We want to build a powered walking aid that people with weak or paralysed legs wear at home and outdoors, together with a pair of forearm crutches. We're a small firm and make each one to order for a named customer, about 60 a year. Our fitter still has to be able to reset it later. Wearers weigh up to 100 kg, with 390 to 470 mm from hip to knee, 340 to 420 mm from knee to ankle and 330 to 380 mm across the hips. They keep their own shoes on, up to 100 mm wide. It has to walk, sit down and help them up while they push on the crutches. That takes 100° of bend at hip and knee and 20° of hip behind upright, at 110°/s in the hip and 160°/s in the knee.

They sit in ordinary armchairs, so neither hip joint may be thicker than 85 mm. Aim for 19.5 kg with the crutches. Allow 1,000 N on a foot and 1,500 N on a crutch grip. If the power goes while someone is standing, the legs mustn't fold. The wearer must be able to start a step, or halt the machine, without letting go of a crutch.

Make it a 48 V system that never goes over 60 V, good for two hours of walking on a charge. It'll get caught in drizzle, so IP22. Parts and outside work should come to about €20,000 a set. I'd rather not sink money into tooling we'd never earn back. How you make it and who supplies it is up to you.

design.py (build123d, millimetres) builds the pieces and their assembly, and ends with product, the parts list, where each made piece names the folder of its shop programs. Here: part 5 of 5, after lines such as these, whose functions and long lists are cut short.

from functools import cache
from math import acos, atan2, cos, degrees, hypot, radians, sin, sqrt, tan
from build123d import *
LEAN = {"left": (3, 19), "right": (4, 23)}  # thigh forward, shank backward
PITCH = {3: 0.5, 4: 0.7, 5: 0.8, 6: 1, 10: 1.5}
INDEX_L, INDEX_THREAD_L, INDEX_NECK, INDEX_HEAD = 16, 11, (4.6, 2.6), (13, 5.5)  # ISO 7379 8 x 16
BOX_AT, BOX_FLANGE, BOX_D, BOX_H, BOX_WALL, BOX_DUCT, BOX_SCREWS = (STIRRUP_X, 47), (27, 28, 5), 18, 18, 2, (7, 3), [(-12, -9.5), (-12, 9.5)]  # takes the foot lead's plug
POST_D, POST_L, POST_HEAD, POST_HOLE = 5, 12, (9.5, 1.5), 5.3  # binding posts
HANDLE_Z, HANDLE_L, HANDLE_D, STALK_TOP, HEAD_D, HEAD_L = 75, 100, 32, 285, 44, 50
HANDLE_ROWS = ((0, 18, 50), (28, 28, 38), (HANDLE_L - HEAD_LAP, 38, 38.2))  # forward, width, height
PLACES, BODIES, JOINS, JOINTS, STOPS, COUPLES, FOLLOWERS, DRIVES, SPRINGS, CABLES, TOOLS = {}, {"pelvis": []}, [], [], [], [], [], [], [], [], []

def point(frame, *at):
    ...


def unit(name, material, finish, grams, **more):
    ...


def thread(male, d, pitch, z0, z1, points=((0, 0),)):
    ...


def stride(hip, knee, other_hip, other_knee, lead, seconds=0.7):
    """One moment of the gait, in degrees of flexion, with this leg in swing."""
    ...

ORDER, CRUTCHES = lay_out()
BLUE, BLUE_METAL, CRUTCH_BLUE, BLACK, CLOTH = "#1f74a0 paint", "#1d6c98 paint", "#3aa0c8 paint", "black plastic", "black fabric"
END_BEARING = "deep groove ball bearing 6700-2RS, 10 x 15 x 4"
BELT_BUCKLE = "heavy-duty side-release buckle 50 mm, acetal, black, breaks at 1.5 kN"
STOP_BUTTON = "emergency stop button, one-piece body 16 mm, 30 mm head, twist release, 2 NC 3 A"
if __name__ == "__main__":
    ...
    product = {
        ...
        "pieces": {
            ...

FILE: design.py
            "Ball bearing outer ring": {"bought": "BEARING 6801"},
            "Ball bearing inner ring": {"bought": "BEARING 6801"},
            "End bearing outer ring": unit(END_BEARING, "bearing steel", "ground steel", 1.2),
            "End bearing inner ring": unit(END_BEARING, "bearing steel", "ground steel", 0.7),
            "Shaft shim": unit("shim ring 12 x 14 x 1", "steel", "steel", 0.3),
            "Shaft circlip": unit("shaft circlip DIN 471 12 x 1, groove 11.5 x 1.1", "spring steel", "blackened spring steel", 0.5, flexible=True),
            "Key": unit("parallel key DIN 6885 A 3 x 3 x 6", "steel C45", "steel", 0.4),
            "Pole ring": unit("magnetic encoder pole ring 38 x 31 x 2, 54 poles", "ferrite", "dark grey", 3),
            "Encoder magnet": unit("encoder magnet 4 x 2, magnetised across its diameter", "neodymium", "nickel", 0.2),
            "Board spacer": unit("spacer sleeve 3.2 x 6 x 4, nylon", "pa6", "white plastic", 0.1),
            "Stop pin": unit("hardened dowel pin ISO 8734 6 x 14", "hardened steel", "ground steel", 3.1),
            "Dowel": {"bought": "ISO2338 4x10"},
            "Stator pin": {"bought": "ISO2338 2x4"},
            "Ankle stop screw": {"bought": "ISO4026 M10x20"},
            "Thrust pin": unit("hardened dowel pin ISO 8734 8 x 20, stainless C1", "stainless steel 420", "ground steel", 7.7),
            "Index screw": unit("socket head fitting screw ISO 7379, shank 8 f9 x 16, thread M6, class 12.9", "alloy steel 12.9", "blackened steel", 13.5, threads=thread(True, 6, PITCH[6], -INDEX_L - INDEX_THREAD_L, -INDEX_L - INDEX_NECK[1])),
            "Ankle bush": unit("flanged composite bush 12 x 14 x 9, flange 20", "mild steel strip with sintered bronze and PTFE lining", "tin-plated steel", 3.9),
            "Force sensor": unit("force-sensing resistor 25 mm, 500 N, self-adhesive", "PET film", "black plastic", 0.5),
            "Battery socket": unit("board socket XT60, 2 pins, 30 A", "pa6", "yellow plastic", 3),
            "Battery plug": unit("keyed cable plug XT60, 2 pins, 30 A", "pa6", "black plastic", 3),
            "Harness socket": unit("board socket XT30 2+4, two power pins 15 A and four signal pins", "pa6", "yellow plastic", 2),
            "Harness plug": unit("keyed cable plug XT30 2+4, two power pins 15 A and four signal pins", "pa6", "black plastic", 2),
            "Signal socket": unit("board socket JST PH, 4 pins, 2 A", "pa6", "white plastic", 0.4),
            "Signal plug": unit("keyed cable plug JST PH, 4 pins, 2 A", "pa6", "black plastic", 0.4),
            "Two-pin socket": unit("board socket JST ZH, 2 pins, 1 A", "pa6", "white plastic", 0.1),
            "Two-pin plug": unit("keyed cable plug JST ZH, 2 pins, 1 A", "pa6", "black plastic", 0.1),
            "Computer socket": unit("board socket JST XH, 4 pins, 3 A", "pa6", "white plastic", 0.6),
            "Computer plug": unit("keyed cable plug JST XH, 4 pins, 3 A", "pa6", "black plastic", 0.6),
            "Charger socket": unit("board socket JST VH, 2 pins, 10 A", "pa6", "white plastic", 0.8),
            "Charger plug": unit("keyed cable plug JST VH, 2 pins, 10 A", "pa6", "black plastic", 0.8),
            "Resistor socket": unit("board socket Micro-Fit 3.0, 2 pins, 5 A", "pa6", "black plastic", 0.7),
            "Resistor plug": unit("keyed cable plug Micro-Fit 3.0, 2 pins, 5 A", "pa6", "black plastic", 0.7),
            "Buckle socket 25": unit("side-release buckle 25 mm, acetal, black", "pom", "black plastic", 3.2),
            "Buckle plug 25": unit("side-release buckle 25 mm, acetal, black", "pom", "black plastic", 2.8),
            "Buckle socket 38": unit("side-release buckle 38 mm, acetal, black", "pom", "black plastic", 6.4),
            "Buckle plug 38": unit("side-release buckle 38 mm, acetal, black", "pom", "black plastic", 5.6),
            "Buckle socket 50": unit(BELT_BUCKLE, "pom", "black plastic", 12.2),
            "Buckle plug 50": unit(BELT_BUCKLE, "pom", "black plastic", 10.8),
            "Closure tape": unit("sew-on hook and loop tape 25 mm, a mated pair cut 25 long", "fabric", CLOTH, 0.5),
            "Hook tape": unit("sew-on hook tape 50 mm, cut 20 long", "fabric", CLOTH, 0.4),
            "Battery": unit("lithium-ion battery pack 13S2P, 46.8 V 6 Ah 280 Wh, 30 A, with protection board and thermistor", "lithium-ion cells in shrink sleeve", "dark blue plastic", 1380),
            "Computer": unit("GPU computer module on carrier board with heat sink and fan, 5 V 10 W", "FR4 and aluminium", "black", 140),
            "Brake resistor": unit("wirewound resistor in aluminium housing, 15 ohm 50 W", "aluminium and ceramic", "gold anodised aluminium", 32),
            "Thermal fuse": unit("thermal fuse with mounting lug, 98 C, 10 A 60 V DC", "ceramic and tinned brass", "white", 2),
            "Stop button": unit(STOP_BUTTON, "pa6", "yellow plastic", 10, threads=thread(True, 16, 1, -9.5, -0.5)),
            "Stop button head": unit(STOP_BUTTON, "pa6", "red plastic", 6),
            "Power button": unit("panel push button 16 mm, latching, flush, 3 A", "stainless steel 304", "stainless steel", 16, threads=thread(True, 16, 1, -15, 0)),
            "Grip button": unit("panel push button 16 mm, momentary, flush, 3 A", "stainless steel 304", "stainless steel", 16, threads=thread(True, 16, 1, -15, 0)),
            "Halt button": unit("snap-in push button 12 mm, momentary, sealed, 0.4 A", "pa6", "grey plastic", 3),
            "Button nut": unit("panel nut M16 x 1", "nickel brass", "nickel", 2.4, threads=thread(False, 16, 1, -6, -3)),
            "Harness bush": unit("strain relief bushing, hole 11.1 x 10, round cord 6", "pa6", "black plastic", 1.17),
            "Lead bush": unit("strain relief bushing, hole 8 x 7.3, round cord 3.8", "pa6", "black plastic", 0.54),
            "Lead grommet": unit("slit rubber grommet for a 6 mm hole, 6 x 4, 1.5 mm panel", "rubber", "black rubber", 0.23),
            "Foot socket": unit("circular connector M8 A, 4 pins, panel, rear mount, 30 V, 3 A, IP67", "brass, nickel plated", "nickel", 5.8, threads=thread(True, 10, 0.75, 0, 8) + thread(False, 8, 1, 1, 8)),
            "Foot socket nut": unit("panel nut M10 x 0.75", "nickel brass", "nickel", 1, threads=thread(False, 10, 0.75, BOX_WALL, BOX_WALL + 2.5)),
            "Foot plug": unit("circular cable plug M8 A, 4 pins, straight, 30 V, 3 A, IP67", "pa66 and brass", "black plastic", 6, threads=thread(True, 8, 1, 0, 6.5)),
            "Battery tape": unit("self-adhesive foam tape 20 x 1.5, EPDM", "foam", "black foam", 2),
            "Battery pad": unit("self-adhesive foam pad 130 x 56 x 3, EPDM", "foam", "black foam", 3),
            "Back sleeve": unit("aluminium round spacer M5 x 5, plain, outside 10", "aluminium", "aluminium", 0.8),
            "Charge socket": unit("round charge socket, 12 mm panel hole, 2 pins, 125 V, 5 A", "zinc alloy, nickel plated", "nickel", 6, threads=thread(True, 12, 1, -13, 0)),
            "Socket nut": unit("panel nut M12 x 1", "nickel brass", "nickel", 1, threads=thread(False, 12, 1, -5, -3)),
            "Button seal": unit("flat sealing washer 16 x 20 x 1, EPDM", "rubber EPDM", "black rubber", 0.1),
            "Socket seal": unit("flat sealing washer 12 x 16 x 1, EPDM", "rubber EPDM", "black rubber", 0.1),
            "Insert": {"bought": "INSERT M3x5"},
            "Ferrule": unit("rubber crutch ferrule for 22 mm, with steel washer", "rubber NR", "black rubber", 45),
            "Lock pin": unit("detent pin 6 x 28 with button head and sprung ball, stainless", "stainless steel 304", "stainless steel", 10),
            "Screw M3x8": {"bought": "ISO4762 M3x8"},
            "Screw M3x30": {"bought": "ISO4762 M3x30"},
            "Screw M5x12": {"bought": "ISO4762 M5x12"},
            "Button screw M3x6": {"bought": "ISO7380 M3x6", "finish": "blackened steel"},
            "Button screw M3x8": {"bought": "ISO7380 M3x8", "finish": "blackened steel"},
            "Button screw M3x12": {"bought": "ISO7380 M3x12", "finish": "blackened steel"},
            "Button screw M4x8": {"bought": "ISO7380 M4x8", "finish": "stainless steel"},
            "Button screw M4x12": {"bought": "ISO7380 M4x12", "finish": "blackened steel"},
            "Button screw M5x20": {"bought": "ISO7380 M5x20", "finish": "blackened steel"},
            "Button screw M6x18": {"bought": "ISO7380 M6x18", "finish": "blackened steel"},
            "Sunk screw M3x8": {"bought": "ISO10642 M3x8", "finish": "blackened steel"},
            "Sunk screw M6x20": {"bought": "ISO10642 M6x20"},
            "Sunk screw M6x25": {"bought": "ISO10642 M6x25"},
            "Tapping screw 2.9": {"bought": "TAPPING 2.9x8"},
            "Tapping screw 2.2": {"bought": "TAPPING 2.2x6.5"},
            "Strap rivet": {"bought": "RIVET 4x5"},
            "Wing post": unit("sleeve nut (binding post) M4, barrel 5 x 12, head 9.5", "nickel brass", "nickel", 1.5, threads=thread(False, 4, PITCH[4], -POST_L, -1)),
            "Neck rivet": {"bought": "RIVET 4x28"},
            "Cuff rivet": {"bought": "RIVET 4x24"},
        },
        "bodies": BODIES,
        "joins": JOINS,
        "joints": JOINTS,
        "stops": STOPS,
        "couples": COUPLES,
        "followers": FOLLOWERS,
        "drives": DRIVES,
        "tools": TOOLS,
        "springs": SPRINGS,
        "balances": True,  # it walks; the wearer keeps the balance, with the crutches
        "beside": CRUTCHES,  # in use the wearer holds them
        # Rails: the battery gives 46.8 V, 30 A through the main board's fuse. All boards have a conformal coat.
        #   Motor bus 46.8 V, fused at 15 A a leg, behind two DC contactors in series; the stop button lies in their coil circuit.
        #   The same contact feeds the run line, 12 V 7 mA, in both harnesses, through a diode. Without it each drive board's 12 V converter is held off,
        #   so that gates and brake lose their supply at once, whatever the bus and the firmware do.
        #   Above 57.5 V the main board's chopper turns what the motors return into heat in the brake resistor, 3.8 A, through the thermal fuse.
        #   The controller reads the chopper's output, and opens the contactors if it sticks on or the thermal fuse has blown.
        #   Logic 12 V 1 A, 5 V 3 A (computer) and 3.3 V 0.5 A from the main board's converters, switched by the power button.
        #   Charging 54.6 V 2 A: from the panel socket through a 3 A fuse and a diode on the main board, so that the socket's pins are dead.
        #   Each drive board makes its own 12 V, 5 V and 3.3 V from the bus, and shuts them off under 33 V.
        # Hip motor, its brake, Hall sensors and both encoders: hip drive board, by the harness from the case (power pair, CAN pair, run line and screen).
        # Knee motor, its brake, Hall sensors and both encoders: knee drive board, by the harness from the hip board.
        # Brakes: 12 V, 0.6 A to lift and half of that to hold, by the brake lead. The stop button, a fuse or a lost plug lets their springs lock hips and knees.
        #   They have no hand release: the legs stay as they stand until power is back, and straps and buckles let the wearer out. The controller tries each brake against its motor before a start.
        # Heel and toe force sensors: knee drive board, by the foot lead, which has a plug at each end. Computer and its fan: main board, by the computer lead.
        # Grip and halt buttons: remote boards on their coin cells, by radio to the main board, which halts the gait if it loses either link.
        "cables": CABLES,
        "order": ORDER,
        "show": [stride(32, 62, -4, 6, "right"), stride(26, 8, -16, 8, "right"), stride(32, 62, -4, 6, "left"), stride(26, 8, -16, 8, "left"),
                 stride(78, 90, 0, 8, "right", 1.2), stride(*LEAN["right"], *LEAN["left"], "right", 0.9), stride(78, 90, 0, 8, "left", 1.2), stride(*LEAN["left"], *LEAN["right"], "left", 0.9)],
        "carries": [{"on": ["Insole-1", "Insole-2"], "newtons": 1000}],
        "spec": {"grams": 19500,
                 "volts": 48, "ip": 22, "loads": [{"on": "Crutch grip-1", "newtons": 1500, "way": [0, 0, -1], "at": point(PLACES["Crutch grip"][0], 0, -HANDLE_L / 2, HANDLE_Z + HANDLE_ROWS[1][2] / 2)}]},
    }
